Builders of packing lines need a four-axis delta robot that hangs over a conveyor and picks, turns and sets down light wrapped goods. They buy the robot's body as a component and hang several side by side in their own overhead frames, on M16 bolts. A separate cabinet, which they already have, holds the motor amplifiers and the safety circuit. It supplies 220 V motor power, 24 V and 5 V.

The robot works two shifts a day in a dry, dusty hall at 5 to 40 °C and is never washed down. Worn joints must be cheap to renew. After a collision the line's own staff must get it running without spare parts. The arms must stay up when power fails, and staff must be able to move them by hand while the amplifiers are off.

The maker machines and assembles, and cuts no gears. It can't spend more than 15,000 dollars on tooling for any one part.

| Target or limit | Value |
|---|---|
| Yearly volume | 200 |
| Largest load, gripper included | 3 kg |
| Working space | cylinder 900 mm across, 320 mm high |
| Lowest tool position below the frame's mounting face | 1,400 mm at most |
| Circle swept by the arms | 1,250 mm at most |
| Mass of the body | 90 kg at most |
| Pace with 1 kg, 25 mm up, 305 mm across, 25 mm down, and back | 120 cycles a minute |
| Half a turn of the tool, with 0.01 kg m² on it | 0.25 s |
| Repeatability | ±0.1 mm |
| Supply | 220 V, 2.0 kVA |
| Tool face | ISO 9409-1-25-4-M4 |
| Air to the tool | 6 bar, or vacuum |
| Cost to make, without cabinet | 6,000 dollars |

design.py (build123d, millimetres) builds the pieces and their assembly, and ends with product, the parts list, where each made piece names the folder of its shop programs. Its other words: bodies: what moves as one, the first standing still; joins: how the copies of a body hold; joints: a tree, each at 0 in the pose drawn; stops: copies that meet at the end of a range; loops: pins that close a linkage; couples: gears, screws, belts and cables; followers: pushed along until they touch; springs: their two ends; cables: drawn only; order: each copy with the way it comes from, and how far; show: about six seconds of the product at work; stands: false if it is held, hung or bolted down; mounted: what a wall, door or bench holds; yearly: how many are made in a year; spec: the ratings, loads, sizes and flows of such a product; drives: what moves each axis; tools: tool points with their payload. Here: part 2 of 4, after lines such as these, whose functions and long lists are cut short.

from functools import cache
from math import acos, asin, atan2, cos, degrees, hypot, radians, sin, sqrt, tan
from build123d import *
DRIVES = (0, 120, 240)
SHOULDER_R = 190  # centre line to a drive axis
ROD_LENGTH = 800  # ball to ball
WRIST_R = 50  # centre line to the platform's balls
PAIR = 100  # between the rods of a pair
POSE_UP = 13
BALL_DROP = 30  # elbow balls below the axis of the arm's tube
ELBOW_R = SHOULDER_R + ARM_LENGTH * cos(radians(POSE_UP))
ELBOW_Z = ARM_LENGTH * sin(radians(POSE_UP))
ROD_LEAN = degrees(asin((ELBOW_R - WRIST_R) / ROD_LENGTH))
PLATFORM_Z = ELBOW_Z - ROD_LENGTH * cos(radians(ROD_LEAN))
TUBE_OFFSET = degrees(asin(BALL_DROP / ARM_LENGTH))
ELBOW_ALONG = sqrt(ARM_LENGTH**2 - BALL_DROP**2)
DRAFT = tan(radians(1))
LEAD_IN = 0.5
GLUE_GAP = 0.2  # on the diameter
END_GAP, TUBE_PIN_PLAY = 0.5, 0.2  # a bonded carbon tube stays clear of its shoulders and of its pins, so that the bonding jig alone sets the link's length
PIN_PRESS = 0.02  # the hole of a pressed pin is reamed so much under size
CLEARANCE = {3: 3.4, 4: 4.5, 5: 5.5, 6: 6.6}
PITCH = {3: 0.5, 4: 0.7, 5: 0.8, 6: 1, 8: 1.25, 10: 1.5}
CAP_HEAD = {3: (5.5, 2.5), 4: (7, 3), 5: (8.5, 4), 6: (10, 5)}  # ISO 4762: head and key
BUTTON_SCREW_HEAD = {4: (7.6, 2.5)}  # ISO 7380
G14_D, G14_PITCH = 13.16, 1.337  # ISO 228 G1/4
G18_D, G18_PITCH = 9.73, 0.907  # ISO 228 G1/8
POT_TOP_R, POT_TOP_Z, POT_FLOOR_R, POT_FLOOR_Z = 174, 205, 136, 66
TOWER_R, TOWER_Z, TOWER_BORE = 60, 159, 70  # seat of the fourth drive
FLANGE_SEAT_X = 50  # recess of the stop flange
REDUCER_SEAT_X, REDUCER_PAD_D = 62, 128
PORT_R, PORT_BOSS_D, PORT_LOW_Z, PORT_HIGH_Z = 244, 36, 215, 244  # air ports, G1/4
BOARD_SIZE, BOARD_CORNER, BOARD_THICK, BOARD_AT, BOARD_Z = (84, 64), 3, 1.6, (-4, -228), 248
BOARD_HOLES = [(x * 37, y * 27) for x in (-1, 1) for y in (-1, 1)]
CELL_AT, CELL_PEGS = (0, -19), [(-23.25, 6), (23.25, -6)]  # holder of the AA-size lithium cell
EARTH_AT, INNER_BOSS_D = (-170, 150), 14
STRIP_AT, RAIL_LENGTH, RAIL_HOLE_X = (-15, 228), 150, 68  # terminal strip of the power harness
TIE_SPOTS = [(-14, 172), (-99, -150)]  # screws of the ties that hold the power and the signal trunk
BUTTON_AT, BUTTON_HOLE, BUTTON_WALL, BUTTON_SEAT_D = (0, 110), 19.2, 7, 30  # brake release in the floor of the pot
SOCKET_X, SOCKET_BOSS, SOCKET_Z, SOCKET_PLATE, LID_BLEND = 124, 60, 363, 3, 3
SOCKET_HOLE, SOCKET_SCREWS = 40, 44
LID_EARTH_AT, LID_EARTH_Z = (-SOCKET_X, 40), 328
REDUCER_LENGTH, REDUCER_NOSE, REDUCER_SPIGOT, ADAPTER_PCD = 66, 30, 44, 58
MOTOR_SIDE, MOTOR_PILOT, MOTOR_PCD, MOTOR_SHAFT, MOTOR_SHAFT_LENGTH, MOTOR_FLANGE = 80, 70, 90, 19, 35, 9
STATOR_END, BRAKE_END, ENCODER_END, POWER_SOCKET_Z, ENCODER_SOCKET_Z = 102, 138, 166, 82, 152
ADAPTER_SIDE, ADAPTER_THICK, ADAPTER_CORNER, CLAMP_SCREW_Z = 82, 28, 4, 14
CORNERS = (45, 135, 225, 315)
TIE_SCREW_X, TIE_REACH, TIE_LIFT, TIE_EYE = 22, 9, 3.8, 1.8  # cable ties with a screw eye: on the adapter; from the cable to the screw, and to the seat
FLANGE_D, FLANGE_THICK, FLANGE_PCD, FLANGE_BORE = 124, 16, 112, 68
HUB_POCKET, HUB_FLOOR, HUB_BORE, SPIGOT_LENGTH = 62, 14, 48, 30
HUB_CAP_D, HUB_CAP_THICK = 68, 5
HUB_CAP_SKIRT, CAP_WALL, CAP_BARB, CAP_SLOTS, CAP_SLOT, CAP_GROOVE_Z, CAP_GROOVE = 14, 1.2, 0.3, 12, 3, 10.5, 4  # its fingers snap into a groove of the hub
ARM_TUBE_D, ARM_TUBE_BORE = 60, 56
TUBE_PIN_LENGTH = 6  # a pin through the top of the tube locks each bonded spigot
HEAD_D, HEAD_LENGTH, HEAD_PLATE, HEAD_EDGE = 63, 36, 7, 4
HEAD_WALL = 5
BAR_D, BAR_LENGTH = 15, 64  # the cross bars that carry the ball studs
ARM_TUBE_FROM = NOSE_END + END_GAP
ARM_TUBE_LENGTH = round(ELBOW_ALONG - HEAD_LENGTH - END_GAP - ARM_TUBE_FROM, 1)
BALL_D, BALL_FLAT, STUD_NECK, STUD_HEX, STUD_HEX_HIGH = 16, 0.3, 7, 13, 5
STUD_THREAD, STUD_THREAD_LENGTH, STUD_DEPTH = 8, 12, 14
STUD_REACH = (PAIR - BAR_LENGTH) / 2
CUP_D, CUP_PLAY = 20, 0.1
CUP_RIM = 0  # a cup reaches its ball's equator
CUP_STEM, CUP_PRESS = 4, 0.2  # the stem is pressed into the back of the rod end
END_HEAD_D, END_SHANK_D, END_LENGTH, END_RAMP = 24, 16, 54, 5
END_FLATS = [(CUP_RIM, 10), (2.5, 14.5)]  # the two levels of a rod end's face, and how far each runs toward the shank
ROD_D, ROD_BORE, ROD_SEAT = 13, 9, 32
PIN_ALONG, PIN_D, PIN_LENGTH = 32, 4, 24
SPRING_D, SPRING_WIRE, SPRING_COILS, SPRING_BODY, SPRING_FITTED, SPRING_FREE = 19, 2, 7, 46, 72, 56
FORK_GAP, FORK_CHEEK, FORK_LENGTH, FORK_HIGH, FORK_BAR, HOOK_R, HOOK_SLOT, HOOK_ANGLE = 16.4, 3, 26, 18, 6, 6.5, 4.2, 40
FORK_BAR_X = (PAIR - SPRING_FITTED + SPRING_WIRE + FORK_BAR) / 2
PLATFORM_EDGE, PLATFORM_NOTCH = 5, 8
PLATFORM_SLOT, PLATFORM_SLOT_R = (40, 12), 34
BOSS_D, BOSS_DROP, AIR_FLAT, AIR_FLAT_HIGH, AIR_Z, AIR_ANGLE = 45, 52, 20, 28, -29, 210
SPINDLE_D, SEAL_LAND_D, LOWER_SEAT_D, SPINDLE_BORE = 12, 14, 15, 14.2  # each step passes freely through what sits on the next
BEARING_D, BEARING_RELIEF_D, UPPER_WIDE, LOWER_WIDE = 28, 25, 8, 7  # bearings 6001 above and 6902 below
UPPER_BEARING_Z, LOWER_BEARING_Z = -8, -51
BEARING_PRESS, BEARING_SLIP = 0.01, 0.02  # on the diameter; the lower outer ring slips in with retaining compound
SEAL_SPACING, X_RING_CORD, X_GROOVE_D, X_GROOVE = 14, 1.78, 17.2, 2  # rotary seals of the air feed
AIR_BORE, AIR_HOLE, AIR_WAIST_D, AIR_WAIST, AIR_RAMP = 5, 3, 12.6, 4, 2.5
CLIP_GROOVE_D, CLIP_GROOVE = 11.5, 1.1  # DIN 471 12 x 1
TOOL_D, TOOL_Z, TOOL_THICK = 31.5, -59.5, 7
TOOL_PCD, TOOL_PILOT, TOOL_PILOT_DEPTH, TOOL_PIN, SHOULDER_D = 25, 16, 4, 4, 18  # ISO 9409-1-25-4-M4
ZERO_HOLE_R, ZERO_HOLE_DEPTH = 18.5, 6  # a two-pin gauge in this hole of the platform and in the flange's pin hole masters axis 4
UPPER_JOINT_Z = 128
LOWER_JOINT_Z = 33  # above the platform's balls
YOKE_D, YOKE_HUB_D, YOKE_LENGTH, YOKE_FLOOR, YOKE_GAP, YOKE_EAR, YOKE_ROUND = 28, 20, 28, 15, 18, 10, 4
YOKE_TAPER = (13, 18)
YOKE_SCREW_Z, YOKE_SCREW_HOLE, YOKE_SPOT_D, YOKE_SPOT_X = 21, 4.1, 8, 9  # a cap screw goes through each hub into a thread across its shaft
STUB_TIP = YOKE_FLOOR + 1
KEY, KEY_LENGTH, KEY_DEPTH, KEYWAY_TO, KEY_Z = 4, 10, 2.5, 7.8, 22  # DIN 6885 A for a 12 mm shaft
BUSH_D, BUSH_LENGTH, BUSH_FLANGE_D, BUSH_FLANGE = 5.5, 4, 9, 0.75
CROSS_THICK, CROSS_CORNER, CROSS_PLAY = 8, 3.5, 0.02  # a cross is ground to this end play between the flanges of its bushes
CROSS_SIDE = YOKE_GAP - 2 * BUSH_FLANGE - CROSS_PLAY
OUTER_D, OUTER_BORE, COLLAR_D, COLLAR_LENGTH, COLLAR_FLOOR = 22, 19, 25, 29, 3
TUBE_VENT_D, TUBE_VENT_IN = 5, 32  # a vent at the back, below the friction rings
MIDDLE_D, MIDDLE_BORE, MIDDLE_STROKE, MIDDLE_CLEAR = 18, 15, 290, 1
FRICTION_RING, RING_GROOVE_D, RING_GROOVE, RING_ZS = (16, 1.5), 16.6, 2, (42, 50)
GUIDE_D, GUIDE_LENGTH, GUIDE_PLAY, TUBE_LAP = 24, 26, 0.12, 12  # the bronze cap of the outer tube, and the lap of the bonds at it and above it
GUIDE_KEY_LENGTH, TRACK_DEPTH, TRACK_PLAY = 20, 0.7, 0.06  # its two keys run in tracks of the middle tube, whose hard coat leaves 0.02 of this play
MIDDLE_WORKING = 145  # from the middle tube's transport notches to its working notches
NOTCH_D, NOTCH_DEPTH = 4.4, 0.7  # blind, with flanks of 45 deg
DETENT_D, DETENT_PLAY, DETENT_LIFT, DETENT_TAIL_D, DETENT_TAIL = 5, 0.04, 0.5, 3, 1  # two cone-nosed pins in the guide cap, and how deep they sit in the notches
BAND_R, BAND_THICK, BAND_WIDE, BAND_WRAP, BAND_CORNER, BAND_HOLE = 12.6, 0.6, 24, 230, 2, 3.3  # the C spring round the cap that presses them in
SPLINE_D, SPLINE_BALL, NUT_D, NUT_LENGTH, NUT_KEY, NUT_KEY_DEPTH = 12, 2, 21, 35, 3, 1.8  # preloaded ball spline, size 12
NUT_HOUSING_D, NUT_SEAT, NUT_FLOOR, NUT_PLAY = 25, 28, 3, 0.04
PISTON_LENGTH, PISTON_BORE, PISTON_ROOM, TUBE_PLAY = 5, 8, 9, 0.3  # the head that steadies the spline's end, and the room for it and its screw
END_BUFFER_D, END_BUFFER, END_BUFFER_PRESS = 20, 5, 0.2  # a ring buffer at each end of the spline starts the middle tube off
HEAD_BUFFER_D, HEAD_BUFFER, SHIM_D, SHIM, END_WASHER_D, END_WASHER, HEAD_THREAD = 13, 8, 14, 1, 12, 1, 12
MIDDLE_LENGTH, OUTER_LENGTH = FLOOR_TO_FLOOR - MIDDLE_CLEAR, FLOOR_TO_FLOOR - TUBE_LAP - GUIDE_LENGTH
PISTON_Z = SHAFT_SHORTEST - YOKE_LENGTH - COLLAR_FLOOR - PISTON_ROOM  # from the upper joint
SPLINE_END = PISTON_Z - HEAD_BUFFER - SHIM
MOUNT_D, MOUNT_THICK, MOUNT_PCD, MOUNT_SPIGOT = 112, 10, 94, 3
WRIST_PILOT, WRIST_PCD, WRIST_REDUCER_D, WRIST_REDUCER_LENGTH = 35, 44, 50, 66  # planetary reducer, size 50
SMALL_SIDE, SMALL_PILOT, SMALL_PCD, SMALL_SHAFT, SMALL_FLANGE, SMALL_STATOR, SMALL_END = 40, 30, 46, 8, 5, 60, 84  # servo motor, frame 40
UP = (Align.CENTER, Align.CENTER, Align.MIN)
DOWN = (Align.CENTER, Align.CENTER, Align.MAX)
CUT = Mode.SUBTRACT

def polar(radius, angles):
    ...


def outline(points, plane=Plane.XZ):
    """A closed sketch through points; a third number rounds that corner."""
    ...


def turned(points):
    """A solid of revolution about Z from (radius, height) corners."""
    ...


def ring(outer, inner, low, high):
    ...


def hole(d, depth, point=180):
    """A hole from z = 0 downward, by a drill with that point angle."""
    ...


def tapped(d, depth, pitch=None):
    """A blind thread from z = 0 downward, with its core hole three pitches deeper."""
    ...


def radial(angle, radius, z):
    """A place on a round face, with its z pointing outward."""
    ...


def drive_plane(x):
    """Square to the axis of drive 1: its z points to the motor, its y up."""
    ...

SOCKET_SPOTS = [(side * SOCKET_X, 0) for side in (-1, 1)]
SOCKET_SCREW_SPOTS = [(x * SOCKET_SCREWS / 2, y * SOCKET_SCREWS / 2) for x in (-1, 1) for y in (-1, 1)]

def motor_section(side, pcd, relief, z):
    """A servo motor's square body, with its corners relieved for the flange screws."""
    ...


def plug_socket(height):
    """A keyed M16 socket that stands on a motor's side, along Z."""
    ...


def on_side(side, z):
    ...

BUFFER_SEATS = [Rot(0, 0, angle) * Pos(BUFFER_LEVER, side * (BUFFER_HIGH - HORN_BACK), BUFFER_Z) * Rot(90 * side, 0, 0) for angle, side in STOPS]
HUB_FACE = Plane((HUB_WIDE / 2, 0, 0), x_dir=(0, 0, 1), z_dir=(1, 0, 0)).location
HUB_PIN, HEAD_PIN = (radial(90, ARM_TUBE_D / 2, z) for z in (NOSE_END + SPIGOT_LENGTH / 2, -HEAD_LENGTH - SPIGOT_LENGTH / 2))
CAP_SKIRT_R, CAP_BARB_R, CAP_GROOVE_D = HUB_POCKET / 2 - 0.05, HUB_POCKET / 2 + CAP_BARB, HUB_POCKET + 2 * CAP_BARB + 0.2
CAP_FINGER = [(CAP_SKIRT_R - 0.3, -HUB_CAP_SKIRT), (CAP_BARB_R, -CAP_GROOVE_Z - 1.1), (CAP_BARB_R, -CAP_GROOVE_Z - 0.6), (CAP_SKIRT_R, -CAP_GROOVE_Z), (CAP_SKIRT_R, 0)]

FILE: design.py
def make_hub_cap():
    """Its barbs are ramped both ways: a thumb pushes it in with 40 N, and a blade under the chamfer of its rim levers it out with 70 N."""
    r, bore = HUB_CAP_D / 2, CAP_SKIRT_R - CAP_WALL
    with BuildPart() as cap:
        add(turned([*CAP_FINGER, (r - 1, 0), (r, 1), (r, HUB_CAP_THICK, 2), (0, HUB_CAP_THICK), (0, HUB_CAP_THICK - 3), (bore, HUB_CAP_THICK - 3), (bore, -HUB_CAP_SKIRT)]))
        with Locations((0, 0, -1)), PolarLocations(CAP_SKIRT_R, CAP_SLOTS):
            Box(6, CAP_SLOT, HUB_CAP_SKIRT, align=DOWN, mode=CUT)
    return cap.part


def make_arm_tube():
    """Bonded in a jig that holds the hub by its pilot and dowel and the head by its studs; the pins are pressed in while the glue is wet."""
    with BuildPart() as tube:
        add(ring(ARM_TUBE_D, ARM_TUBE_BORE, 0, ARM_TUBE_LENGTH))
        with Locations(Pos(0, 0, -ARM_TUBE_FROM) * HUB_PIN, Pos(0, 0, ELBOW_ALONG - ARM_TUBE_FROM) * HEAD_PIN):
            add(hole(PIN_D + TUBE_PIN_PLAY, TUBE_PIN_LENGTH), mode=CUT)
    return tube.part


@cache
def elbow_casting(stock=0):
    """The tube comes in along Z; the balls lie on a line along X, in the plane of the end face."""
    r, spigot, low = HEAD_D / 2, (ARM_TUBE_BORE - GLUE_GAP) / 2, -HEAD_LENGTH - SPIGOT_LENGTH
    with BuildPart() as head:
        with BuildSketch():
            Circle(r)
            Rectangle(HEAD_D, BALL_DROP + 3, align=(Align.CENTER, Align.MAX))
        extrude(amount=-HEAD_PLATE + 1)
        fillet([e for e in head.edges().group_by(Axis.Z)[-1] if e.center().Y > -BALL_DROP], HEAD_EDGE)
        add(turned([(0, 1 - HEAD_PLATE), (r, 1 - HEAD_PLATE), (r, -HEAD_LENGTH - stock), (spigot + stock, -HEAD_LENGTH - stock, stock), (spigot + stock, low - stock), (0, low - stock)]))
        with Locations((0, -BALL_DROP, 0)):
            Cylinder(BAR_D / 2, BAR_LENGTH + 2 * stock, rotation=(0, 90, 0))
        add(elbow_hollow(), mode=CUT)
    return head.part


def elbow_hollow():
    return turned([(0, -HEAD_WALL), (HUB_BORE / 2 + 1, -HEAD_WALL, 4), (HUB_BORE / 2 + 1, -90), (0, -90)])


def stud_seats(y):
    return [Plane((side * BAR_LENGTH / 2, y, 0), x_dir=(0, 1, 0), z_dir=(side, 0, 0)).location for side in (-1, 1)]


def make_elbow_head():
    with BuildPart() as head:
        add(elbow_casting())
        chamfer(head.edges().group_by(Axis.Z)[0].sort_by(SortBy.RADIUS)[-1], LEAD_IN)
        with Locations(*stud_seats(-BALL_DROP)):
            add(tapped(STUD_THREAD, STUD_DEPTH), mode=CUT)
        add(HEAD_PIN * hole(PIN_D - PIN_PRESS, 2 * TUBE_PIN_LENGTH), mode=CUT)
    return head.part


# ================================================================ ball joints, rods and springs
STUD_NECK_TOP = STUD_REACH - sqrt(BALL_D**2 - STUD_NECK**2) / 2


def make_ball_stud():
    """The hexagon's underside is z = 0."""
    r, core, tip = STUD_THREAD / 2, STUD_THREAD / 2 - 0.9, -STUD_THREAD_LENGTH
    with BuildPart() as stud:
        add(turned([(0, tip), (core, tip), (r, tip + 0.9), (r, -2.5), (core, -2.5), (core, 0), (8, 0), (8, STUD_HEX_HIGH - 1.5), (STUD_NECK / 2, STUD_HEX_HIGH + 3),
                    (STUD_NECK / 2, STUD_REACH), (0, STUD_REACH)]))
        with BuildSketch():
            RegularPolygon(STUD_HEX / 2, 6, major_radius=False)
        extrude(amount=2 * STUD_REACH, both=True, mode=Mode.INTERSECT)
        with Locations((0, 0, STUD_REACH)):
            Sphere(BALL_D / 2)
        split(bisect_by=Plane.XY.offset(STUD_REACH + BALL_D / 2 - BALL_FLAT), keep=Keep.BOTTOM)
    return stud.part


def make_rod_end():
    """The ball's centre is the origin; the socket opens to +X, the rod leaves along Z."""
    r, shank, bore = END_HEAD_D / 2, END_SHANK_D / 2, (ROD_D + GLUE_GAP) / 2
    with BuildPart() as end:
        with BuildSketch(Plane.XZ) as section:
            with BuildLine():
                neck = (shank, sqrt(r**2 - shank**2))
                ThreePointArc((0, -r), (r, 0), neck)
                Polyline(neck, (shank, END_LENGTH - LEAD_IN), (shank - LEAD_IN, END_LENGTH), (bore + 0.3, END_LENGTH), (bore, END_LENGTH - 0.3),
                         (bore, END_LENGTH - ROD_SEAT), (0, END_LENGTH - ROD_SEAT), (0, -r))
            make_face()
            fillet(section.vertices().sort_by_distance((*neck, 0))[0], 3)
        revolve(axis=Axis.Z)
        for level, run in END_FLATS:
            extrude(outline([(level, -r - 1), (r + 1, -r - 1), (r + 1, run + END_RAMP), (level, run + END_RAMP, END_RAMP)]), amount=r, both=True, mode=CUT)
        Sphere(CUP_D / 2, mode=CUT)
        with Locations(Rot(0, 90, 0)):
            Cylinder(CUP_STEM / 2, r + 1, align=DOWN, mode=CUT)  # holds the cup's stem; a worn cup is pushed out through here
        with Locations((0, 0, PIN_ALONG)):
            Cylinder((PIN_D - PIN_PRESS) / 2, END_HEAD_D, rotation=(90, 0, 0), mode=CUT)
    return end.part


def cup_outside():
    with BuildPart(mode=Mode.PRIVATE) as outside:
        Sphere(CUP_D / 2)
        stem, tip = (CUP_STEM + CUP_PRESS) / 2, 0.2 - END_HEAD_D / 2
        add(turned([(0, tip), (stem - 0.2, tip), (stem, tip + 0.3), (stem, 0), (0, 0)]))
        split(bisect_by=Plane.XY.offset(CUP_RIM), keep=Keep.BOTTOM)
    return outside.part


def make_bearing_cup():
    """A full half sphere: a load along the rod has no slope to cam it off its ball. A blow from the side spreads the pair against its springs and frees it."""
    with BuildPart() as cup:
        add(cup_outside())
        Sphere((BALL_D + CUP_PLAY) / 2, mode=CUT)
    return cup.part


ROD_FROM = END_LENGTH - ROD_SEAT + END_GAP


def make_rod():
    """Bonded in a jig whose two balls set the rod ends in one plane and at their distance; the fork pins are pressed through its holes while the glue is wet."""
    with BuildPart() as rod:
        add(ring(ROD_D, ROD_BORE, 0, ROD_LENGTH - 2 * ROD_FROM))
        with Locations(*[(0, 0, along - ROD_FROM) for along in (PIN_ALONG, ROD_LENGTH - PIN_ALONG)]):
            Cylinder((PIN_D + TUBE_PIN_PLAY) / 2, 2 * ROD_D, rotation=(90, 0, 0), mode=CUT)
    return rod.part


def fork_gap():
    """The room between the cheeks, with draft both ways from z = 0."""
    half, flare = FORK_GAP / 2, FORK_HIGH * DRAFT
    with BuildPart(mode=Mode.PRIVATE) as gap:
        extrude(outline([(half, 0), (half + flare, FORK_HIGH), (-half - flare, FORK_HIGH), (-half, 0), (-half - flare, -FORK_HIGH), (half + flare, -FORK_HIGH)], Plane.YZ),
                amount=2 * FORK_LENGTH, both=True)
    return gap.part


def fork_block():
    """Both cheeks and all between them."""
    with BuildPart(mode=Mode.PRIVATE) as block:
        with BuildSketch(Plane.XZ):
            Circle(HOOK_R)
            add(outline([(0, -HOOK_R), (9, -HOOK_R + 1.5, 8), (FORK_LENGTH, -FORK_HIGH / 2 - 1, 2), (FORK_LENGTH, FORK_HIGH / 2 + 1, 2), (9, 2.5), (0, 0)], Plane.XY))
            with Locations(polar(6, [HOOK_ANGLE])[0]):
                SlotCenterToCenter(12, HOOK_SLOT, rotation=HOOK_ANGLE, mode=CUT)
        extrude(amount=FORK_GAP / 2 + FORK_CHEEK, both=True)
    return block.part


def make_spring_fork():
    """Its hooks lie round Y at the origin and open toward +Z; the spring's loop pulls on the bar at +X."""
    with BuildPart() as fork:
        add(fork_block())
        add(fork_gap(), mode=CUT)
        with Locations((FORK_BAR_X, 0, 0)):
            Cylinder(FORK_BAR / 2, FORK_GAP + 2, rotation=(90, 0, 0))
    return fork.part


def make_spring():
    inner = SPRING_D - 2 * SPRING_WIRE
    with BuildPart() as spring:
        with BuildSketch(Plane.XZ):
            with Locations((0, SPRING_FITTED / 2)):
                SlotOverall(SPRING_FITTED, SPRING_D - 0.2, rotation=90)
                SlotOverall(SPRING_FITTED - SPRING_WIRE, inner + 0.2, rotation=90, mode=CUT)
        extrude(amount=SPRING_WIRE / 2, both=True)
        fillet(spring.edges().filter_by(Plane.XZ), SPRING_WIRE / 5)
        add(ring(SPRING_D, inner, (SPRING_FITTED - SPRING_BODY) / 2, (SPRING_FITTED + SPRING_BODY) / 2))
    return spring.part


# ================================================================ platform and spindle
PLATFORM_REACH = WRIST_R + BAR_D / 2
PLATFORM_OUTLINE = [(x * cos(radians(a)) - y * sin(radians(a)), x * sin(radians(a)) + y * cos(radians(a)), *rest) for a in DRIVES
                    for x, y, *rest in ((-BAR_LENGTH / 2, -PLATFORM_REACH), (BAR_LENGTH / 2, -PLATFORM_REACH), (BAR_LENGTH / 2, -BAR_LENGTH / 2 * tan(radians(30)), PLATFORM_NOTCH))]


CLIP_Z = UPPER_BEARING_Z + UPPER_WIDE
SEAL_ZS = [AIR_Z + side * SEAL_SPACING / 2 for side in (-1, 1)]


def bearing_seat(d, mouth, floor):
    """Corners from the mouth of a seat to the spindle's bore; the shoulder touches the outer ring only."""
    on = 1 if floor > mouth else -1
    return [(d / 2 + LEAD_IN, mouth), (d / 2, mouth + on * LEAD_IN), (d / 2, floor), (BEARING_RELIEF_D / 2, floor), (BEARING_RELIEF_D / 2, floor + on),
            (SPINDLE_BORE / 2 + LEAD_IN, floor + on), (SPINDLE_BORE / 2, floor + on * (1 + LEAD_IN))]


UPPER_SEAT = [(BEARING_D / 2 + 2, BAR_D / 2), (BEARING_D / 2 + 2, CLIP_Z + 1), *bearing_seat(BEARING_D - BEARING_PRESS, CLIP_Z + 1, UPPER_BEARING_Z)]
LOWER_SEAT = bearing_seat(BEARING_D + BEARING_SLIP, -BOSS_DROP, LOWER_BEARING_Z + LOWER_WIDE)
ZERO_HOLE = Pos(0, ZERO_HOLE_R, -BOSS_DROP) * Rot(180, 0, 0)


def make_platform():
    top = BAR_D / 2
    with BuildPart() as platform:
        extrude(outline(PLATFORM_OUTLINE, Plane.XY), amount=top, both=True)
        fillet([e for e in platform.edges().filter_by(Plane.XY) if e.length > BAR_LENGTH - 1], PLATFORM_EDGE)
        with BuildSketch():
            with PolarLocations(PLATFORM_SLOT_R, 3, -90):
                SlotOverall(*PLATFORM_SLOT, rotation=90)
        extrude(amount=top, both=True, mode=CUT)
        add(turned([(0, 0), (BOSS_D / 2, 0), (BOSS_D / 2, 1 - BOSS_DROP), (BOSS_D / 2 - 1, -BOSS_DROP), (0, -BOSS_DROP)]))
        add(turned([(0, top), *UPPER_SEAT, *LOWER_SEAT[::-1], (0, -BOSS_DROP)]), mode=CUT)
        for z in SEAL_ZS:
            add(ring(X_GROOVE_D, SEAL_LAND_D, z - X_GROOVE / 2, z + X_GROOVE / 2), mode=CUT)
        add(ZERO_HOLE * hole(TOOL_PIN, ZERO_HOLE_DEPTH, 118), mode=CUT)
        with Locations(Rot(0, 0, AIR_ANGLE) * Pos(AIR_FLAT, 0, AIR_Z) * Rot(0, 90, 0)):
            Box(AIR_FLAT_HIGH, BOSS_D, 5, align=UP, mode=CUT)
            add(tapped(G18_D, 7, G18_PITCH), mode=CUT)
            add(hole(4, AIR_FLAT), mode=CUT)
        with PolarLocations(0, 3), Locations(*stud_seats(-WRIST_R)):
            add(tapped(STUD_THREAD, STUD_DEPTH), mode=CUT)
    return platform.part


SPINDLE_TOP = LOWER_JOINT_Z - STUB_TIP
STUB_R = SPINDLE_D / 2 - 0.01
SPINDLE_YOKE = Pos(0, 0, LOWER_JOINT_Z) * Rot(180, 0, 0)
UPPER_R, LAND_R, LOWER_R, WAIST_R = (SPINDLE_D + BEARING_PRESS) / 2, SEAL_LAND_D / 2, (LOWER_SEAT_D + BEARING_PRESS) / 2, AIR_WAIST_D / 2
# Cones of 15 deg open the seals, and the air hole lies in a waist that they pass without touching
WAIST = [(r, AIR_Z + side * (AIR_WAIST / 2 + ramp)) for r, side, ramp in ((LAND_R, -1, AIR_RAMP), (WAIST_R, -1, 0), (WAIST_R, 1, 0), (LAND_R, 1, AIR_RAMP))]
SPINDLE_STEPS = [(LOWER_R, LOWER_BEARING_Z), (LOWER_R, LOWER_BEARING_Z + LOWER_WIDE), (LAND_R, LOWER_BEARING_Z + LOWER_WIDE + 2), *WAIST, (LAND_R, SEAL_ZS[1] + 4),
                 (UPPER_R, SEAL_ZS[1] + 8), (UPPER_R, CLIP_Z), (STUB_R, CLIP_Z + CLIP_GROOVE), (STUB_R, SPINDLE_TOP - LEAD_IN)]
KEY_SEAT = Plane((0, SPINDLE_D / 2 - KEY_DEPTH, KEY_Z), x_dir=(0, 0, 1), z_dir=(0, 1, 0)).location  # its floor, seen from the yoke that sits on the shaft
CROSS_THREAD = radial(0, SPINDLE_D / 2, YOKE_SCREW_Z)


def key_form(length=KEY_LENGTH, side=KEY):
    with BuildPart(mode=Mode.PRIVATE) as form:
        with BuildSketch():
            SlotOverall(length, side)
        extrude(amount=side)
    return form.part


def stub_cuts(yoke=Pos()):
    """The keyseat and the M4 cross thread of a 12 mm shaft end that carries this yoke."""
    return [yoke * KEY_SEAT * key_form(), yoke * CROSS_THREAD * hole(4, SPINDLE_D)]


def make_key(side, length=KEY_LENGTH):
    with BuildPart() as key:
        add(key_form(length, side))
        chamfer(key.edges().filter_by(Plane.XY), 0.2)
    return key.part


def make_spindle():
    rim, back, floor = TOOL_D / 2, TOOL_Z + TOOL_THICK, TOOL_Z + TOOL_PILOT_DEPTH
    with BuildPart() as spindle:
        add(turned([(0, floor), (TOOL_PILOT / 2, floor), (TOOL_PILOT / 2, TOOL_Z + 0.3), (TOOL_PILOT / 2 + 0.3, TOOL_Z), (rim - LEAD_IN, TOOL_Z), (rim, TOOL_Z + LEAD_IN), (rim, back),
                    (SHOULDER_D / 2, back), (SHOULDER_D / 2, LOWER_BEARING_Z), *SPINDLE_STEPS, (STUB_R - LEAD_IN, SPINDLE_TOP), (0, SPINDLE_TOP)]))
        add(ring(SPINDLE_D + 1, CLIP_GROOVE_D, CLIP_Z, CLIP_Z + CLIP_GROOVE), mode=CUT)
        with Locations(Pos(0, 0, floor) * Rot(180, 0, 0)):
            add(hole(AIR_BORE, AIR_Z + 2 - floor, 140), mode=CUT)
        with Locations((0, 0, AIR_Z)):
            Cylinder(AIR_HOLE / 2, SPINDLE_D, rotation=(0, 90, 0), align=UP, mode=CUT)
        with Locations(*[(x, y, TOOL_Z) for x, y in polar(TOOL_PCD / 2, CORNERS) + polar(TOOL_PCD / 2, [0])]):
            Cylinder(TOOL_PIN / 2, TOOL_THICK, align=UP, mode=CUT)  # four M4 and the pin's hole
        add(stub_cuts(SPINDLE_YOKE), mode=CUT)
    return spindle.part


UPPER_BEARING, LOWER_BEARING = (SPINDLE_D, 17.1, UPPER_WIDE), (LOWER_SEAT_D, 19.2, LOWER_WIDE)  # bore, outside of the inner ring, width


def make_bearing_outer_ring(land, wide):
    shield, lip, r = land / 2 + 0.2, BEARING_D / 2 - 2, BEARING_D / 2
    with BuildPart() as outer:
        add(turned([(shield, 0.3), (lip, 0.3), (lip, 0), (r, 0), (r, wide), (lip, wide), (lip, wide - 0.3), (shield, wide - 0.3)]))
    return outer.part


def make_bearing_inner_ring(bore, land, wide):
    with BuildPart() as inner:
        add(ring(land, bore, 0, wide))
    return inner.part


def make_x_ring():
    half = X_RING_CORD / 2
    with BuildPart() as seal:
        with BuildSketch(Plane.XZ):
            with Locations((LAND_R + half, 0)):
                RectangleRounded(X_RING_CORD, X_RING_CORD, 0.3)
                with PolarLocations(half + 0.3, 4):
                    Circle(0.5, mode=CUT)
        revolve(axis=Axis.Z)
    return seal.part


def make_o_ring(bore, cord):
    with BuildPart() as o_ring:
        Torus((bore + cord) / 2, cord / 2)
    return o_ring.part


def make_circlip():
    inner = CLIP_GROOVE_D / 2
    with BuildPart() as clip:
        with BuildSketch():
            with Locations((0, 0.4)):
                Circle(inner + 1.4)
            with Locations((0, -0.6 * inner)):
                Rectangle(10, inner + 3.3, align=(Align.CENTER, Align.MAX))
            Circle(inner + 3.3, mode=Mode.INTERSECT)
            Circle(inner, mode=CUT)
            Rectangle(3.3, 3 * inner, align=(Align.CENTER, Align.MAX), mode=CUT)
            with Locations((-3.3, -6.5), (3.3, -6.5)):
                Circle(1.7 / 2, mode=CUT)
        extrude(amount=1)
    return clip.part


# ================================================================ fourth axis
YOKE_SECTION = [(YOKE_D / 2, -YOKE_EAR / 2), (YOKE_D / 2, YOKE_TAPER[0]), (YOKE_HUB_D / 2, YOKE_TAPER[1]), (YOKE_HUB_D / 2, YOKE_LENGTH - LEAD_IN), (YOKE_HUB_D / 2 - LEAD_IN, YOKE_LENGTH)]


YOKE_SPOT = radial(0, YOKE_SPOT_X, YOKE_SCREW_Z)


def make_yoke():
    """The joint's centre is the origin, the ears stand on X, the hub points up."""
    ear, bore = YOKE_EAR / 2, SPINDLE_D / 2 + 0.01
    with BuildPart() as yoke:
        add(turned([(bore, -ear), *YOKE_SECTION, (bore + LEAD_IN, YOKE_LENGTH), (bore, YOKE_LENGTH - LEAD_IN)]))
        extrude(outline([(-ear, -ear, YOKE_ROUND), (ear, -ear, YOKE_ROUND), (ear, YOKE_FLOOR), (YOKE_D, YOKE_FLOOR), (YOKE_D, YOKE_LENGTH), (-YOKE_D, YOKE_LENGTH),
                         (-YOKE_D, YOKE_FLOOR), (-ear, YOKE_FLOOR)], Plane.YZ), amount=YOKE_D, both=True, mode=Mode.INTERSECT)
        Box(YOKE_GAP, YOKE_D, 2 * YOKE_FLOOR, mode=CUT)
        Cylinder(BUSH_D / 2, 2 * YOKE_D, rotation=(0, 90, 0), mode=CUT)
        Box(KEY, KEYWAY_TO, YOKE_LENGTH, align=(Align.CENTER, Align.MIN, Align.MIN), mode=CUT)
        with Locations(YOKE_SPOT):
            Cylinder(YOKE_SPOT_D / 2, YOKE_D, align=UP, mode=CUT)
            add(hole(YOKE_SCREW_HOLE, YOKE_SPOT_X), mode=CUT)
    return yoke.part


def make_cross():
    with BuildPart() as cross:
        with BuildSketch() as plan:
            Rectangle(CROSS_SIDE, CROSS_SIDE)
            chamfer(plan.vertices(), CROSS_CORNER)
        extrude(amount=CROSS_THICK / 2, both=True)
        Cylinder((PIN_D - PIN_PRESS) / 2, CROSS_SIDE, rotation=(0, 90, 0), mode=CUT)
        Cylinder((PIN_D - PIN_PRESS) / 2, CROSS_SIDE, rotation=(90, 0, 0), mode=CUT)
    return cross.part


def make_joint_bush():
    """Pressed into an ear from inside, so that its lined flange takes the cross's thrust; burnished to 4.01 to 4.02, for pins of 4 h6."""
    r, end = BUSH_D / 2, BUSH_LENGTH - BUSH_FLANGE
    with BuildPart() as bush:
        add(turned([(PIN_D / 2, -BUSH_FLANGE), (BUSH_FLANGE_D / 2, -BUSH_FLANGE), (BUSH_FLANGE_D / 2, 0), (r, 0), (r, end - 0.5), (r - 0.2, end), (PIN_D / 2, end)]))
    return bush.part


STUB = [(0, STUB_TIP), (STUB_R - LEAD_IN, STUB_TIP), (STUB_R, STUB_TIP + LEAD_IN), (STUB_R, YOKE_LENGTH)]  # a shaft end, seen from its yoke
BALL_ROWS = polar(SPLINE_D / 2, (0, 180))
NUT_KEY_SEAT = Plane((0, NUT_D / 2 - NUT_KEY_DEPTH, NUT_LENGTH / 2), x_dir=(0, 0, 1), z_dir=(0, 1, 0)).location


def make_spline_shaft():
    """Hardened and ground, with its ends machined to order; the upper joint's centre is the origin."""
    spigot, end = PISTON_BORE / 2 - 0.05, PISTON_Z + PISTON_LENGTH
    with BuildPart() as shaft:
        add(turned([*STUB[:-1], (STUB_R, SPLINE_END), (spigot, SPLINE_END), (spigot, end - LEAD_IN), (spigot - LEAD_IN, end), (0, end)]))
        with Locations(*[(x, y, YOKE_LENGTH) for x, y in BALL_ROWS]):
            Cylinder(SPLINE_BALL / 2, SPLINE_END - YOKE_LENGTH, align=UP, mode=CUT)
        add(stub_cuts(), mode=CUT)
        with Locations((0, 0, end)):
            add(tapped(4, HEAD_THREAD), mode=CUT)
    return shaft.part


def make_spline_nut():
    r, bore = NUT_D / 2, SPLINE_D / 2 + 0.05
    with BuildPart() as nut:
        add(turned([(bore, 0), (r - LEAD_IN, 0), (r, LEAD_IN), (r, NUT_LENGTH - LEAD_IN), (r - LEAD_IN, NUT_LENGTH), (bore, NUT_LENGTH)]))
        with Locations(*BALL_ROWS):
            Cylinder(SPLINE_BALL / 2, NUT_LENGTH, align=UP)
        add(NUT_KEY_SEAT * key_form(KEY_LENGTH, NUT_KEY), mode=CUT)
    return nut.part


NUT_BORE_R, TUBE_SEAT_R, MIDDLE_SEAT_R, SKIRT_END = (NUT_D + NUT_PLAY) / 2, (OUTER_D + GLUE_GAP) / 2, (MIDDLE_D + GLUE_GAP) / 2, -NUT_FLOOR - TUBE_LAP
NUT_HOUSING_OUTSIDE = [(NUT_HOUSING_D / 2 - LEAD_IN, NUT_SEAT), (NUT_HOUSING_D / 2, NUT_SEAT - LEAD_IN), (NUT_HOUSING_D / 2, -NUT_FLOOR), (GUIDE_D / 2, SKIRT_END)]
NUT_POCKET = [(NUT_BORE_R + 0.3, NUT_SEAT), (NUT_BORE_R, NUT_SEAT - 0.3), (NUT_BORE_R, 0), (SPLINE_D / 2 + 0.25, 0)]

TUBE_POCKET = [(MIDDLE_SEAT_R + 0.3, SKIRT_END), (MIDDLE_SEAT_R, SKIRT_END + 0.3), (MIDDLE_SEAT_R, -NUT_FLOOR), (SPLINE_D / 2 + 0.25, -NUT_FLOOR)]


def make_nut_housing():
    """The nut stands on its floor at z = 0, keyed through the wall and bonded; the floor takes the buffers' force both ways."""
    with BuildPart() as sleeve:
        add(turned([*NUT_HOUSING_OUTSIDE, *TUBE_POCKET, *NUT_POCKET[::-1]]))
        with BuildSketch(Plane(NUT_KEY_SEAT)):
            SlotOverall(KEY_LENGTH + NUT_PLAY, NUT_KEY + NUT_PLAY)
        extrude(amount=NUT_HOUSING_D / 2, mode=CUT)
    return sleeve.part


def make_sliding_head():
    r, bore = (MIDDLE_BORE - TUBE_PLAY) / 2, PISTON_BORE / 2
    with BuildPart() as head:
        add(turned([(bore, 0), (r, 0), (r, PISTON_LENGTH - LEAD_IN), (r - LEAD_IN, PISTON_LENGTH), (bore, PISTON_LENGTH)]))
    return head.part


def make_ring_buffer(outer, shaft, length):
    with BuildPart() as buffer:
        add(ring(outer, shaft - END_BUFFER_PRESS, 0, length))
    return buffer.part


def key_seats(radius, z):
    """The floors of two keys that lie along Z, at +X and -X."""
    return [Plane((side * radius, 0, z), x_dir=(0, 0, 1), z_dir=(side, 0, 0)) for side in (1, -1)]


TRACK_R, TRACK_LENGTH = MIDDLE_D / 2 - TRACK_DEPTH, MIDDLE_STROKE + GUIDE_KEY_LENGTH + 1
TRACK_Z = MIDDLE_LENGTH - TUBE_LAP - GUIDE_LENGTH / 2 - (MIDDLE_STROKE - 1) / 2
GUIDE_KEY_SEATS = key_seats(TRACK_R + 0.05, GUIDE_LENGTH / 2)
GUIDE_BORE_R = (MIDDLE_D + GUIDE_PLAY) / 2
GUIDE_INSIDE = [(TUBE_SEAT_R + 0.3, -TUBE_LAP), (TUBE_SEAT_R, 0.3 - TUBE_LAP), (TUBE_SEAT_R, 0), (GUIDE_BORE_R, 0), (GUIDE_BORE_R, GUIDE_LENGTH - LEAD_IN), (GUIDE_BORE_R + LEAD_IN, GUIDE_LENGTH)]
TUBE_VENT = radial(90, OUTER_D / 2, TUBE_VENT_IN)
DETENT_ANGLES, DETENT_Z = (90, 270), GUIDE_LENGTH / 2
DETENT_HOLE = radial(DETENT_ANGLES[0], GUIDE_D / 2, DETENT_Z)
NOTCH_ZS = [OUTER_LENGTH + DETENT_Z - MIDDLE_CLEAR - out for out in (0, MIDDLE_WORKING)]
DETENT_R = (DETENT_D - DETENT_PLAY) / 2
DETENT_SHOULDER = round(sqrt(BAND_R**2 - DETENT_R**2) - MIDDLE_D / 2, 2)
DETENT_NOSE = [(NOTCH_D / 2 - DETENT_LIFT, -DETENT_LIFT), (DETENT_R, DETENT_R - NOTCH_D / 2)]


def make_middle_tube():
    """The closed ends of its tracks keep it in the outer tube."""
    r, bore = MIDDLE_D / 2, MIDDLE_BORE / 2
    with BuildPart() as tube:
        add(turned([(bore, 0), (r - LEAD_IN, 0), (r, LEAD_IN), (r, MIDDLE_LENGTH), (bore, MIDDLE_LENGTH)]))
        for z in RING_ZS:
            add(ring(MIDDLE_D + 1, RING_GROOVE_D, z - RING_GROOVE / 2, z + RING_GROOVE / 2), mode=CUT)
        with BuildSketch(*key_seats(TRACK_R, TRACK_Z)):
            SlotOverall(TRACK_LENGTH, NUT_KEY + TRACK_PLAY)
        extrude(amount=2 * TRACK_DEPTH, mode=CUT)
        with Locations(*[radial(angle, r, z) for angle in DETENT_ANGLES for z in NOTCH_ZS]):
            Cone(NOTCH_D / 2 - NOTCH_DEPTH, NOTCH_D / 2, NOTCH_DEPTH, align=DOWN, mode=CUT)
    return tube.part


def make_guide_cap():
    """It stands on the outer tube's end at z = 0; its keys are bonded into their windows while they lie in the tracks, so that both bear."""
    with BuildPart() as cap:
        add(turned([*GUIDE_INSIDE, (GUIDE_D / 2, GUIDE_LENGTH), (GUIDE_D / 2, -TUBE_LAP)]))
        with BuildSketch(*GUIDE_KEY_SEATS):
            SlotOverall(GUIDE_KEY_LENGTH + NUT_PLAY, NUT_KEY + NUT_PLAY)
        extrude(amount=GUIDE_D / 2, mode=CUT)
        add(DETENT_HOLE * hole(DETENT_D, GUIDE_D), mode=CUT)
    return cap.part


def make_detent_pin():
    """It sits in its notch with the middle tube's face at z = 0, and goes in greased; its tail locates the spring."""
    tail, end = DETENT_TAIL_D / 2, DETENT_SHOULDER + DETENT_TAIL
    with BuildPart() as pin:
        add(turned([(0, -DETENT_LIFT), *DETENT_NOSE, (DETENT_R, DETENT_SHOULDER), (tail, DETENT_SHOULDER), (tail, end), (0, end)]))
    return pin.part


def make_detent_spring():
    """As it sits, spread over the shoulders of the two pins and clear of the cap; its back points to X."""
    with BuildPart() as band:
        with BuildSketch(Plane.XZ.rotated((0, 0, -BAND_WRAP / 2))):
            with Locations((BAND_R + BAND_THICK / 2, 0)):
                Rectangle(BAND_THICK, BAND_WIDE)
        revolve(axis=Axis.Z, revolution_arc=BAND_WRAP)
        fillet(band.edges().filter_by(GeomType.LINE).filter_by(Plane.XY), BAND_CORNER)
        with Locations(*[radial(angle, BAND_R, 0) for angle in DETENT_ANGLES]):
            Cylinder(BAND_HOLE / 2, 4 * BAND_THICK, mode=CUT)
    return band.part


def make_outer_tube():
    """Cap and collar are bonded on in a jig that holds the two joints in phase. The cone in its mouth lets the friction rings in."""
    r, bore = OUTER_D / 2, OUTER_BORE / 2
    with BuildPart() as tube:
        add(turned([(bore, 0), (r, 0), (r, OUTER_LENGTH), (bore + LEAD_IN, OUTER_LENGTH), (bore, OUTER_LENGTH - 3 * LEAD_IN)]))
        add(TUBE_VENT * hole(TUBE_VENT_D, r), mode=CUT)
    return tube.part


def make_tube_collar():
    """The lower joint's centre is the origin."""
    r, floor, top = COLLAR_D / 2, YOKE_LENGTH + COLLAR_FLOOR, YOKE_LENGTH + COLLAR_LENGTH
    with BuildPart() as collar:
        add(turned([*STUB, (r - LEAD_IN, YOKE_LENGTH), (r, YOKE_LENGTH + LEAD_IN), (r, top), (TUBE_SEAT_R + 0.3, top), (TUBE_SEAT_R, top - 0.3), (TUBE_SEAT_R, floor), (0, floor)]))
        add(stub_cuts(), mode=CUT)
    return collar.part


def make_drive_mount():
    r, spigot, bore = MOUNT_D / 2, TOWER_BORE / 2 - 0.02, WRIST_PILOT / 2 + 0.02
    with BuildPart() as mount:
        add(turned([(bore, -MOUNT_SPIGOT), (spigot - LEAD_IN, -MOUNT_SPIGOT), (spigot, LEAD_IN - MOUNT_SPIGOT), (spigot, 0), (r - LEAD_IN, 0), (r, LEAD_IN), (r, MOUNT_THICK - LEAD_IN),
                    (r - LEAD_IN, MOUNT_THICK), (bore + LEAD_IN, MOUNT_THICK), (bore, MOUNT_THICK - LEAD_IN)]))
        with Locations(*polar(MOUNT_PCD / 2, CORNERS)):
            Cylinder(CLEARANCE[6] / 2, 4 * MOUNT_THICK, mode=CUT)
        with Locations(*polar(WRIST_PCD / 2, CORNERS)):
            Cylinder(CLEARANCE[4] / 2, 4 * MOUNT_THICK, mode=CUT)
    return mount.part


WRIST_FACE_Z = TOWER_Z + MOUNT_THICK


def make_wrist_reducer_housing():
    r, end = WRIST_REDUCER_D / 2, WRIST_REDUCER_LENGTH
    with BuildPart() as case:
        add(turned([(7.53, -4), (WRIST_PILOT / 2, -4), (WRIST_PILOT / 2, 0), (r, 0), (r, end - 20), (0, end - 20), (0, 38), (21, 38), (21, 16), (7.53, 16)]))
        with BuildSketch(Plane.XY.offset(end - 20)):
            RectangleRounded(SMALL_SIDE + 4, SMALL_SIDE + 4, 4)
        extrude(amount=20)
        add(turned([(0, 38), (7.03, 38), (7.03, 46), (12, 46), (12, end - 4), (SMALL_PILOT / 2, end - 4), (SMALL_PILOT / 2, end), (0, end)]), mode=CUT)
        with Locations(*polar(WRIST_PCD / 2, CORNERS)):
            Cylinder(4 / 2, 9, align=UP, mode=CUT)
        with Locations(*[(x, y, end) for x, y in polar(SMALL_PCD / 2, CORNERS)]):
            add(hole(4, 9), mode=CUT)
        with Locations((0, 0, end - 12)):
            Cylinder(6 / 2, SMALL_SIDE, rotation=(-90, 0, 0), align=UP, mode=CUT)
    return case.part


DRIVE_YOKE = Pos(0, 0, UPPER_JOINT_Z - WRIST_FACE_Z)


def make_wrist_reducer_output():
    """Planet carrier, with a keyed shaft of 12 x 18 that is tapped across to order."""
    r, tip = SPINDLE_D / 2, UPPER_JOINT_Z + STUB_TIP - WRIST_FACE_Z
    shoulder = tip + 18
    with BuildPart() as output:
        add(turned([(0, tip), (r - LEAD_IN, tip), (r, tip + LEAD_IN), (r, shoulder), (7.5, shoulder), (7.5, 16.05), (20, 16.05), (20, 37.5), (3.5, 37.5), (3.5, 22), (0, 22)]))
        add(DRIVE_YOKE * KEY_SEAT * Pos(3, 0, 0) * key_form(14))
        add(DRIVE_YOKE * CROSS_THREAD * hole(4, SPINDLE_D), mode=CUT)
    return output.part


def make_wrist_reducer_input():
    end = WRIST_REDUCER_LENGTH
    with BuildPart() as sun:
        add(turned([(0, 23), (3, 23), (3, 38), (7, 38), (7, 46.05), (10, 46.05), (10, end - 5), (SMALL_SHAFT / 2, end - 5), (SMALL_SHAFT / 2, 40), (0, 40)]))
        with Locations((0, 0, end - 12)):
            Cylinder(4 / 2, 12, rotation=(-90, 0, 0), align=UP, mode=CUT)
    return sun.part


def make_wrist_motor_housing():
    with BuildPart() as case:
        with BuildSketch():
            RectangleRounded(SMALL_SIDE, SMALL_SIDE, 3)
            with Locations(*polar(SMALL_PCD / 2, CORNERS)):
                Circle(CLEARANCE[4] / 2, mode=CUT)
        extrude(amount=SMALL_FLANGE)
        Cylinder(SMALL_PILOT / 2, 2.5, align=DOWN)
        extrude(motor_section(SMALL_SIDE, SMALL_PCD, 8, SMALL_FLANGE), amount=SMALL_STATOR - SMALL_FLANGE)
        add(turned([(0, -2.5), (4.03, -2.5), (4.03, 8), (10, 8), (10, 52), (4.03, 52), (4.03, SMALL_STATOR), (0, SMALL_STATOR)]), mode=CUT)
        with Locations(on_side(SMALL_SIDE, 40)):
            add(plug_socket(10))
    return case.part


def make_wrist_motor_rotor():
    r = SMALL_SHAFT / 2
    with BuildPart() as rotor:
        add(turned([(0, -25), (r, -25), (r, 8.05), (9.5, 8.05), (9.5, 51.95), (r, 51.95), (r, 64), (11, 64), (11, 65), (0, 65)]))
        with Locations((0, r, -25)):
            Box(SMALL_SHAFT, 1, 20, align=UP, mode=CUT)
    return rotor.part


def make_wrist_motor_encoder():
    with BuildPart() as encoder:
        extrude(motor_section(SMALL_SIDE, SMALL_PCD, 8, SMALL_STATOR), amount=SMALL_END - SMALL_STATOR)
        with Locations((0, 0, SMALL_STATOR)):
            Cylinder(14, 6, align=UP, mode=CUT)
        with Locations(Rot(0, 0, 180) * on_side(SMALL_SIDE, SMALL_END - 12)):
            add(plug_socket(10))
    return encoder.part


# ================================================================ electrics and air
def make_encoder_board():
    with BuildPart() as board:
        with BuildSketch():
            RectangleRounded(*BOARD_SIZE, BOARD_CORNER)
            with Locations(*BOARD_HOLES):
                Circle(3.2 / 2, mode=CUT)
            with Locations(CELL_AT), Locations(*CELL_PEGS):
                Circle(2.6 / 2, mode=CUT)
        extrude(amount=BOARD_THICK)
    return board.part


SOCKET_DEPTH, HARNESS_THREAD, HARNESS_PLUG = 34, 32, 30


def flush_socket(contacts):
    """A sunk feed-through socket on a square black flange, with a key in its well; the harness plugs into its back."""
    with BuildPart() as socket:
        with BuildSketch():
            RectangleRounded(SOCKET_BOSS, SOCKET_BOSS, 6)
        extrude(amount=SOCKET_PLATE)
        Cylinder(SOCKET_HOLE / 2 - 0.2, SOCKET_DEPTH, align=DOWN)
        add(ring(35, 29, -18, SOCKET_PLATE), mode=CUT)
        with Locations((0, 0, -SOCKET_DEPTH)):
            Cylinder(HARNESS_THREAD / 2, 10, align=UP, mode=CUT)
        with Locations((0, 16, -18)):
            Box(3, 4, 18, align=UP)
        with Locations(*[(x, y, SOCKET_PLATE) for x, y in contacts]):
            add(hole(2.4, 10), mode=CUT)
        with Locations(*[(x, y, SOCKET_PLATE) for x, y in SOCKET_SCREW_SPOTS]):
            CounterSinkHole(CLEARANCE[4] / 2, 8.96 / 2, SOCKET_PLATE, 90)
    return socket.part


def make_power_socket():
    return flush_socket([(0, 0), *polar(5.5, range(0, 360, 60)), *polar(11, range(15, 360, 30))])


def make_signal_socket():
    return flush_socket([*polar(5, range(0, 360, 72)), *polar(11, range(15, 360, 30))])


def harness_plug():
    """A keyed plug with a screw lock and a cable clamp; it points up."""
    r = HARNESS_THREAD / 2
    with BuildPart() as plug:
        add(turned([(0, 9), (r - 1, 9), (r, 8), (r, 0), (19, 0), (19, -20), (17, -22), (17, -HARNESS_PLUG), (0, -HARNESS_PLUG)]))
    return plug.part


def make_power_harness_plug():
    return harness_plug()


def make_signal_harness_plug():
    return harness_plug()


def make_cable_tie(d):
    """Its screw is the origin; it is screwed on open, and closed round a cable that runs along Y at -X once that is laid."""
    r, strap = d / 2, 1.2
    centre = (-r - TIE_REACH, r + TIE_LIFT)
    with BuildPart() as tie:
        with BuildSketch(Plane.XZ):
            with Locations(centre):
                for size, mode in ((r + strap, Mode.ADD), (r, CUT)):
                    Circle(size, mode=mode)
                    Rectangle(size, size, align=(Align.MIN, Align.MAX), mode=mode)
        extrude(amount=3.6 / 2, both=True)
        with Locations((-TIE_REACH, 0, 0)):
            Box(4.6, 8.8, 6.4, align=(Align.MIN, Align.CENTER, Align.MIN))
        with BuildSketch():
            Circle(8.8 / 2)
            Rectangle(TIE_REACH, 6.2, align=(Align.MAX, Align.CENTER))
            Circle(4.4 / 2, mode=CUT)
        extrude(amount=TIE_EYE)
    return tie.part


RAIL_WIDE, RAIL_HIGH, TERMINAL_PITCH, TERMINAL_LONG, TERMINAL_TOP, TERMINAL_ENTRY = 15, 5.5, 5.2, 28, 32, 15  # EN 60715 TH 15
EARTH_WAYS, THROUGH_WAYS = 6, 18


def make_terminal_strip():
    """Screw terminals along X on their rail, the earth terminals at -X; each takes one wire from the front and one from the back."""
    edge, end, ways = RAIL_WIDE / 2, TERMINAL_LONG / 2, EARTH_WAYS + THROUGH_WAYS
    rail = [(5.25, 0), (5.25, RAIL_HIGH - 1), (edge, RAIL_HIGH - 1), (edge, RAIL_HIGH), (4.25, RAIL_HIGH), (4.25, 1)]
    row = [(end, RAIL_HIGH), (end, TERMINAL_TOP - 8), (end - 4, TERMINAL_TOP)]
    with BuildPart() as strip:
        for half, length in ((rail, RAIL_LENGTH), (row, ways * TERMINAL_PITCH)):
            extrude(outline(half + [(-y, z) for y, z in half[::-1]], Plane.YZ), amount=length / 2, both=True)
        with Locations((-RAIL_HOLE_X, 0), (RAIL_HOLE_X, 0)):
            Cylinder(CLEARANCE[4] / 2, 2, mode=CUT)
        with GridLocations(TERMINAL_PITCH, 0, ways, 1):
            with Locations(*[radial(angle, end, TERMINAL_ENTRY) for angle in (90, 270)], (0, -6, TERMINAL_TOP), (0, 6, TERMINAL_TOP)):
                Cylinder(3.6 / 2, 5, align=DOWN, mode=CUT)
    return strip.part


BUTTON_D, BUTTON_BARREL, BUTTON_THREAD, BUTTON_HEAD, BUTTON_DEPTH, BUTTON_TABS, BUTTON_TRAVEL, BUTTON_NUT_Z = 14.5, 19, 16, 2, 30, 7, 2.5, 2


def make_release_switch():
    barrel = BUTTON_BARREL / 2
    with BuildPart() as body:
        add(turned([(0, -BUTTON_DEPTH), (barrel - 1, -BUTTON_DEPTH), (barrel - 1, -BUTTON_THREAD), (barrel, -BUTTON_THREAD), (barrel, 0), (11, 0), (11, BUTTON_HEAD - 0.8), (10.2, BUTTON_HEAD),
                    (0, BUTTON_HEAD)]))
        with Locations((0, 0, BUTTON_HEAD)):
            add(hole(BUTTON_D + 0.2, 2 * BUTTON_TRAVEL + 0.1), mode=CUT)
        with Locations((0, 0, -BUTTON_DEPTH)), GridLocations(4.75, 0, 3, 1):
            Box(0.5, 2.8, BUTTON_TABS, align=DOWN)
    return body.part


def make_release_button():
    with BuildPart() as button:
        add(turned([(0, BUTTON_HEAD - BUTTON_TRAVEL), (BUTTON_D / 2, BUTTON_HEAD - BUTTON_TRAVEL), (BUTTON_D / 2, BUTTON_HEAD + 0.3, 0.25), (0, BUTTON_HEAD + 0.3)]))
    return button.part


def make_release_nut():
    with BuildPart() as nut:
        with BuildSketch(Plane.XY.offset(-BUTTON_NUT_Z)):
            RegularPolygon(22 / 2, 6, major_radius=False)
            Circle(BUTTON_BARREL / 2 + 0.04, mode=CUT)
        extrude(amount=-3)
    return nut.part


def make_earth_terminal():
    with BuildPart() as terminal:
        with BuildSketch():
            Circle(9.5 / 2)
            Rectangle(8, 3.4, align=(Align.MIN, Align.CENTER))
            Circle(5.3 / 2, mode=CUT)
        extrude(amount=0.8)
        with Locations((7.3, 0, 2.4)):
            Cylinder(4.8 / 2, 10.5, rotation=(0, 90, 0), align=UP)
    return terminal.part


def make_lock_washer():
    with BuildPart() as washer:
        with BuildSketch():
            Circle(10 / 2)
            Circle(5.3 / 2, mode=CUT)
            with PolarLocations(10 / 2, 8):
                Rectangle(2.6, 1.2, mode=CUT)
        extrude(amount=0.6)
    return washer.part


FITTING_HIGH = 14


def make_air_fitting():
    with BuildPart() as fitting:
        add(turned([(2.25, -7), (G14_D / 2 - 0.8, -7), (G14_D / 2, -6.2), (G14_D / 2, 0), (5.9, 0), (5.9, 11), (4, 11), (4, 8), (4.6, 8), (4.6, 6), (3.1, 6), (3.1, 0), (2.25, 0)]))
        with BuildSketch():
            RegularPolygon(16 / 2, 6, major_radius=False)
            Circle(3.1, mode=CUT)
        extrude(amount=5.5)
    return fitting.part


def make_fitting_collar():
    with BuildPart() as collar:
        add(turned([(3.1, 6.2), (4.5, 6.2), (4.5, 8), (4, 8), (4, 11), (5.5, 11), (5.5, FITTING_HIGH), (3.1, FITTING_HIGH)]))
    return collar.part


def make_port_plug():
    with BuildPart() as plug:
        add(turned([(0, -12), (G14_D / 2 - 0.9, -12), (G14_D / 2, -11), (G14_D / 2, -2), (5.5, -2), (5.5, 0), (9, 0), (9, 2.5), (8.5, 3), (0, 3)]))
        with BuildSketch(Plane.XY.offset(3)):
            RegularPolygon(6 / 2, 6, major_radius=False)
        extrude(amount=-7, mode=CUT)
    return plug.part


# ================================================================ screws and pins
def shank(d, length):
    tip = 0.6 * PITCH[d]
    return [(0, -length), (d / 2 - tip, -length), (d / 2, tip - length)]


def keyed(points, key, depth):
    """A turned screw with a hexagon socket in its top."""
    with BuildPart() as screw:
        add(turned(points))
        with BuildSketch(Plane.XY.offset(points[-1][1])):
            RegularPolygon(key / 2, 6, major_radius=False)
        extrude(amount=-depth, mode=CUT)
    return screw.part


def make_cap_screw(d, length):
    head, key = CAP_HEAD[d]
    return keyed([*shank(d, length), (d / 2, 0), (head / 2, 0), (head / 2, 0.9 * d), (head / 2 - 0.1 * d, d), (0, d)], key, 0.55 * d)


def make_set_screw(d, length):
    return keyed([*shank(d, length), (d / 2, 0), (0, 0)], d / 2, d / 2)


def make_socket_screw():
    return keyed([*shank(4, 10), (2, -2.48), (4.48, 0), (0, 0)], 2.5, 1.8)


def make_button_screw(d, length):
    head, key = BUTTON_SCREW_HEAD[d]
    return keyed([*shank(d, length), (d / 2, 0), (head / 2, 0), (head / 2, 0.13 * d), (0.47 * d, 0.55 * d), (0, 0.55 * d)], key, d / 3)


def make_ear_bolt():
    with BuildPart() as bolt:
        add(turned([*shank(10, 20), (5, 0), (0, 0)]))
        with BuildSketch():
            RegularPolygon(16 / 2, 6, major_radius=False)
        extrude(amount=6.4)
    return bolt.part


def make_washer(outer, inner, thick):
    with BuildPart() as washer:
        add(ring(outer, inner, 0, thick))
    return washer.part


def make_dowel(d, length):
    with BuildPart() as dowel:
        Cylinder(d / 2, length, align=UP)
        chamfer(dowel.edges().filter_by(GeomType.CIRCLE), d / 10)
    return dowel.part


# ================================================================ where things sit
FLIP = Rot(180, 0, 0)
FRAME = Pos(0, 0, -PLATFORM_Z - TOOL_Z)
SIDES = [FRAME * Rot(0, 0, a) for a in DRIVES]
MOTOR_X = REDUCER_SEAT_X + REDUCER_LENGTH + ADAPTER_THICK


def on_drives(x):
    return [side * drive_plane(x).location for side in SIDES]


def spread(places, spots, z=0):
    return [place * Pos(x, y, z) for place in places for x, y in spots]


REDUCERS, ADAPTERS, MOTORS = on_drives(REDUCER_SEAT_X), on_drives(REDUCER_SEAT_X + REDUCER_LENGTH), on_drives(MOTOR_X)
FLANGES = on_drives(FLANGE_SEAT_X - FLANGE_THICK)
ARMS = [side * Pos(0, -SHOULDER_R, 0) * Rot(90 - POSE_UP - TUBE_OFFSET, 0, 0) for side in SIDES]
HUB_FACES = [arm * HUB_FACE for arm in ARMS]
BUFFERS = [flange * seat for flange in FLANGES for seat in BUFFER_SEATS]
ELBOWS = [arm * Pos(0, 0, ELBOW_ALONG) for arm in ARMS]
PLATFORM = FRAME * Pos(0, 0, PLATFORM_Z)
PAIRS = [side * Pos(0, -ELBOW_R, ELBOW_Z) * Rot(180 + ROD_LEAN, 0, 0) for side in SIDES]
RODS = [pair * Rot(0, 0, turn) * Pos(-PAIR / 2, 0, 0) for pair in PAIRS for turn in (0, 180)]
ROD_ENDS = [rod * end for rod in RODS for end in (Pos(), Pos(0, 0, ROD_LENGTH) * FLIP)]
SPRINGS = [pair * end for pair in PAIRS for end in (Pos(0, 0, PIN_ALONG) * FLIP, Pos(0, 0, ROD_LENGTH - PIN_ALONG))]
FORKS = [spring * Rot(0, 0, turn) * Pos(-PAIR / 2, 0, 0) for spring in SPRINGS for turn in (0, 180)]
STUDS = [elbow * seat for elbow in ELBOWS for seat in stud_seats(-BALL_DROP)] + [PLATFORM * Rot(0, 0, a) * seat for a in DRIVES for seat in stud_seats(-WRIST_R)]
UPPER_JOINT, LOWER_JOINT = FRAME * Pos(0, 0, UPPER_JOINT_Z), PLATFORM * Pos(0, 0, LOWER_JOINT_Z)
JOINTS = [UPPER_JOINT, LOWER_JOINT]
QUARTER = Rot(0, 0, 90)
YOKES = [UPPER_JOINT * QUARTER, LOWER_JOINT, LOWER_JOINT * QUARTER * FLIP, UPPER_JOINT * FLIP]  # on the reducer, the tube, the spindle and the spline
SPLINE = YOKES[3]
PISTON = SPLINE * Pos(0, 0, PISTON_Z)
OUTER_TUBE = LOWER_JOINT * Pos(0, 0, YOKE_LENGTH + COLLAR_FLOOR)
MIDDLE_TUBE, GUIDE = OUTER_TUBE * Pos(0, 0, MIDDLE_CLEAR), OUTER_TUBE * Pos(0, 0, OUTER_LENGTH)
DETENTS = [GUIDE * radial(angle, MIDDLE_D / 2, DETENT_Z) for angle in DETENT_ANGLES]
NUT = MIDDLE_TUBE * Pos(0, 0, MIDDLE_LENGTH + NUT_FLOOR)
WRIST_REDUCER = FRAME * Pos(0, 0, WRIST_FACE_Z)
WRIST_MOTOR = WRIST_REDUCER * Pos(0, 0, WRIST_REDUCER_LENGTH)
BEARINGS = [PLATFORM * Pos(0, 0, z) for z in (UPPER_BEARING_Z, LOWER_BEARING_Z)]
SOCKETS = spread([FRAME], SOCKET_SPOTS, SOCKET_Z)
AIR_FITTINGS = [side * Pos(PORT_R, 0, z) * turn for side in SIDES[1:] for z, turn in ((PORT_LOW_Z, FLIP), (PORT_HIGH_Z, Pos()))]
POWER_PLUGS = [motor * on_side(MOTOR_SIDE + 24, POWER_SOCKET_Z) * Rot(0, 0, 15) for motor in MOTORS] + [WRIST_MOTOR * on_side(SMALL_SIDE + 20, 40) * QUARTER]
ENCODER_PLUGS = [motor * on_side(MOTOR_SIDE + 24, ENCODER_SOCKET_Z) * Rot(0, 0, -20) for motor in MOTORS] + [
    WRIST_MOTOR * Rot(0, 0, 180) * on_side(SMALL_SIDE + 20, SMALL_END - 12) * Rot(0, 0, 90)]
TIE_SEATS = [[adapter * on_side(ADAPTER_SIDE, CLAMP_SCREW_Z) * Rot(0, 0, turn) * Pos(-TIE_SCREW_X, 0, 0) for adapter in ADAPTERS] for turn in (0, 180)]
TRUNK_TIES = [FRAME * Pos(*spot, BOARD_Z) * Rot(0, 0, turn) for spot, turn in zip(TIE_SPOTS, (0, 180))]
STRIP, BUTTON = FRAME * Pos(*STRIP_AT, BOARD_Z), FRAME * Pos(*BUTTON_AT, POT_FLOOR_Z) * FLIP
EARTHS = [FRAME * Pos(*EARTH_AT, BOARD_Z), FRAME * Pos(*LID_EARTH_AT, LID_EARTH_Z) * FLIP]
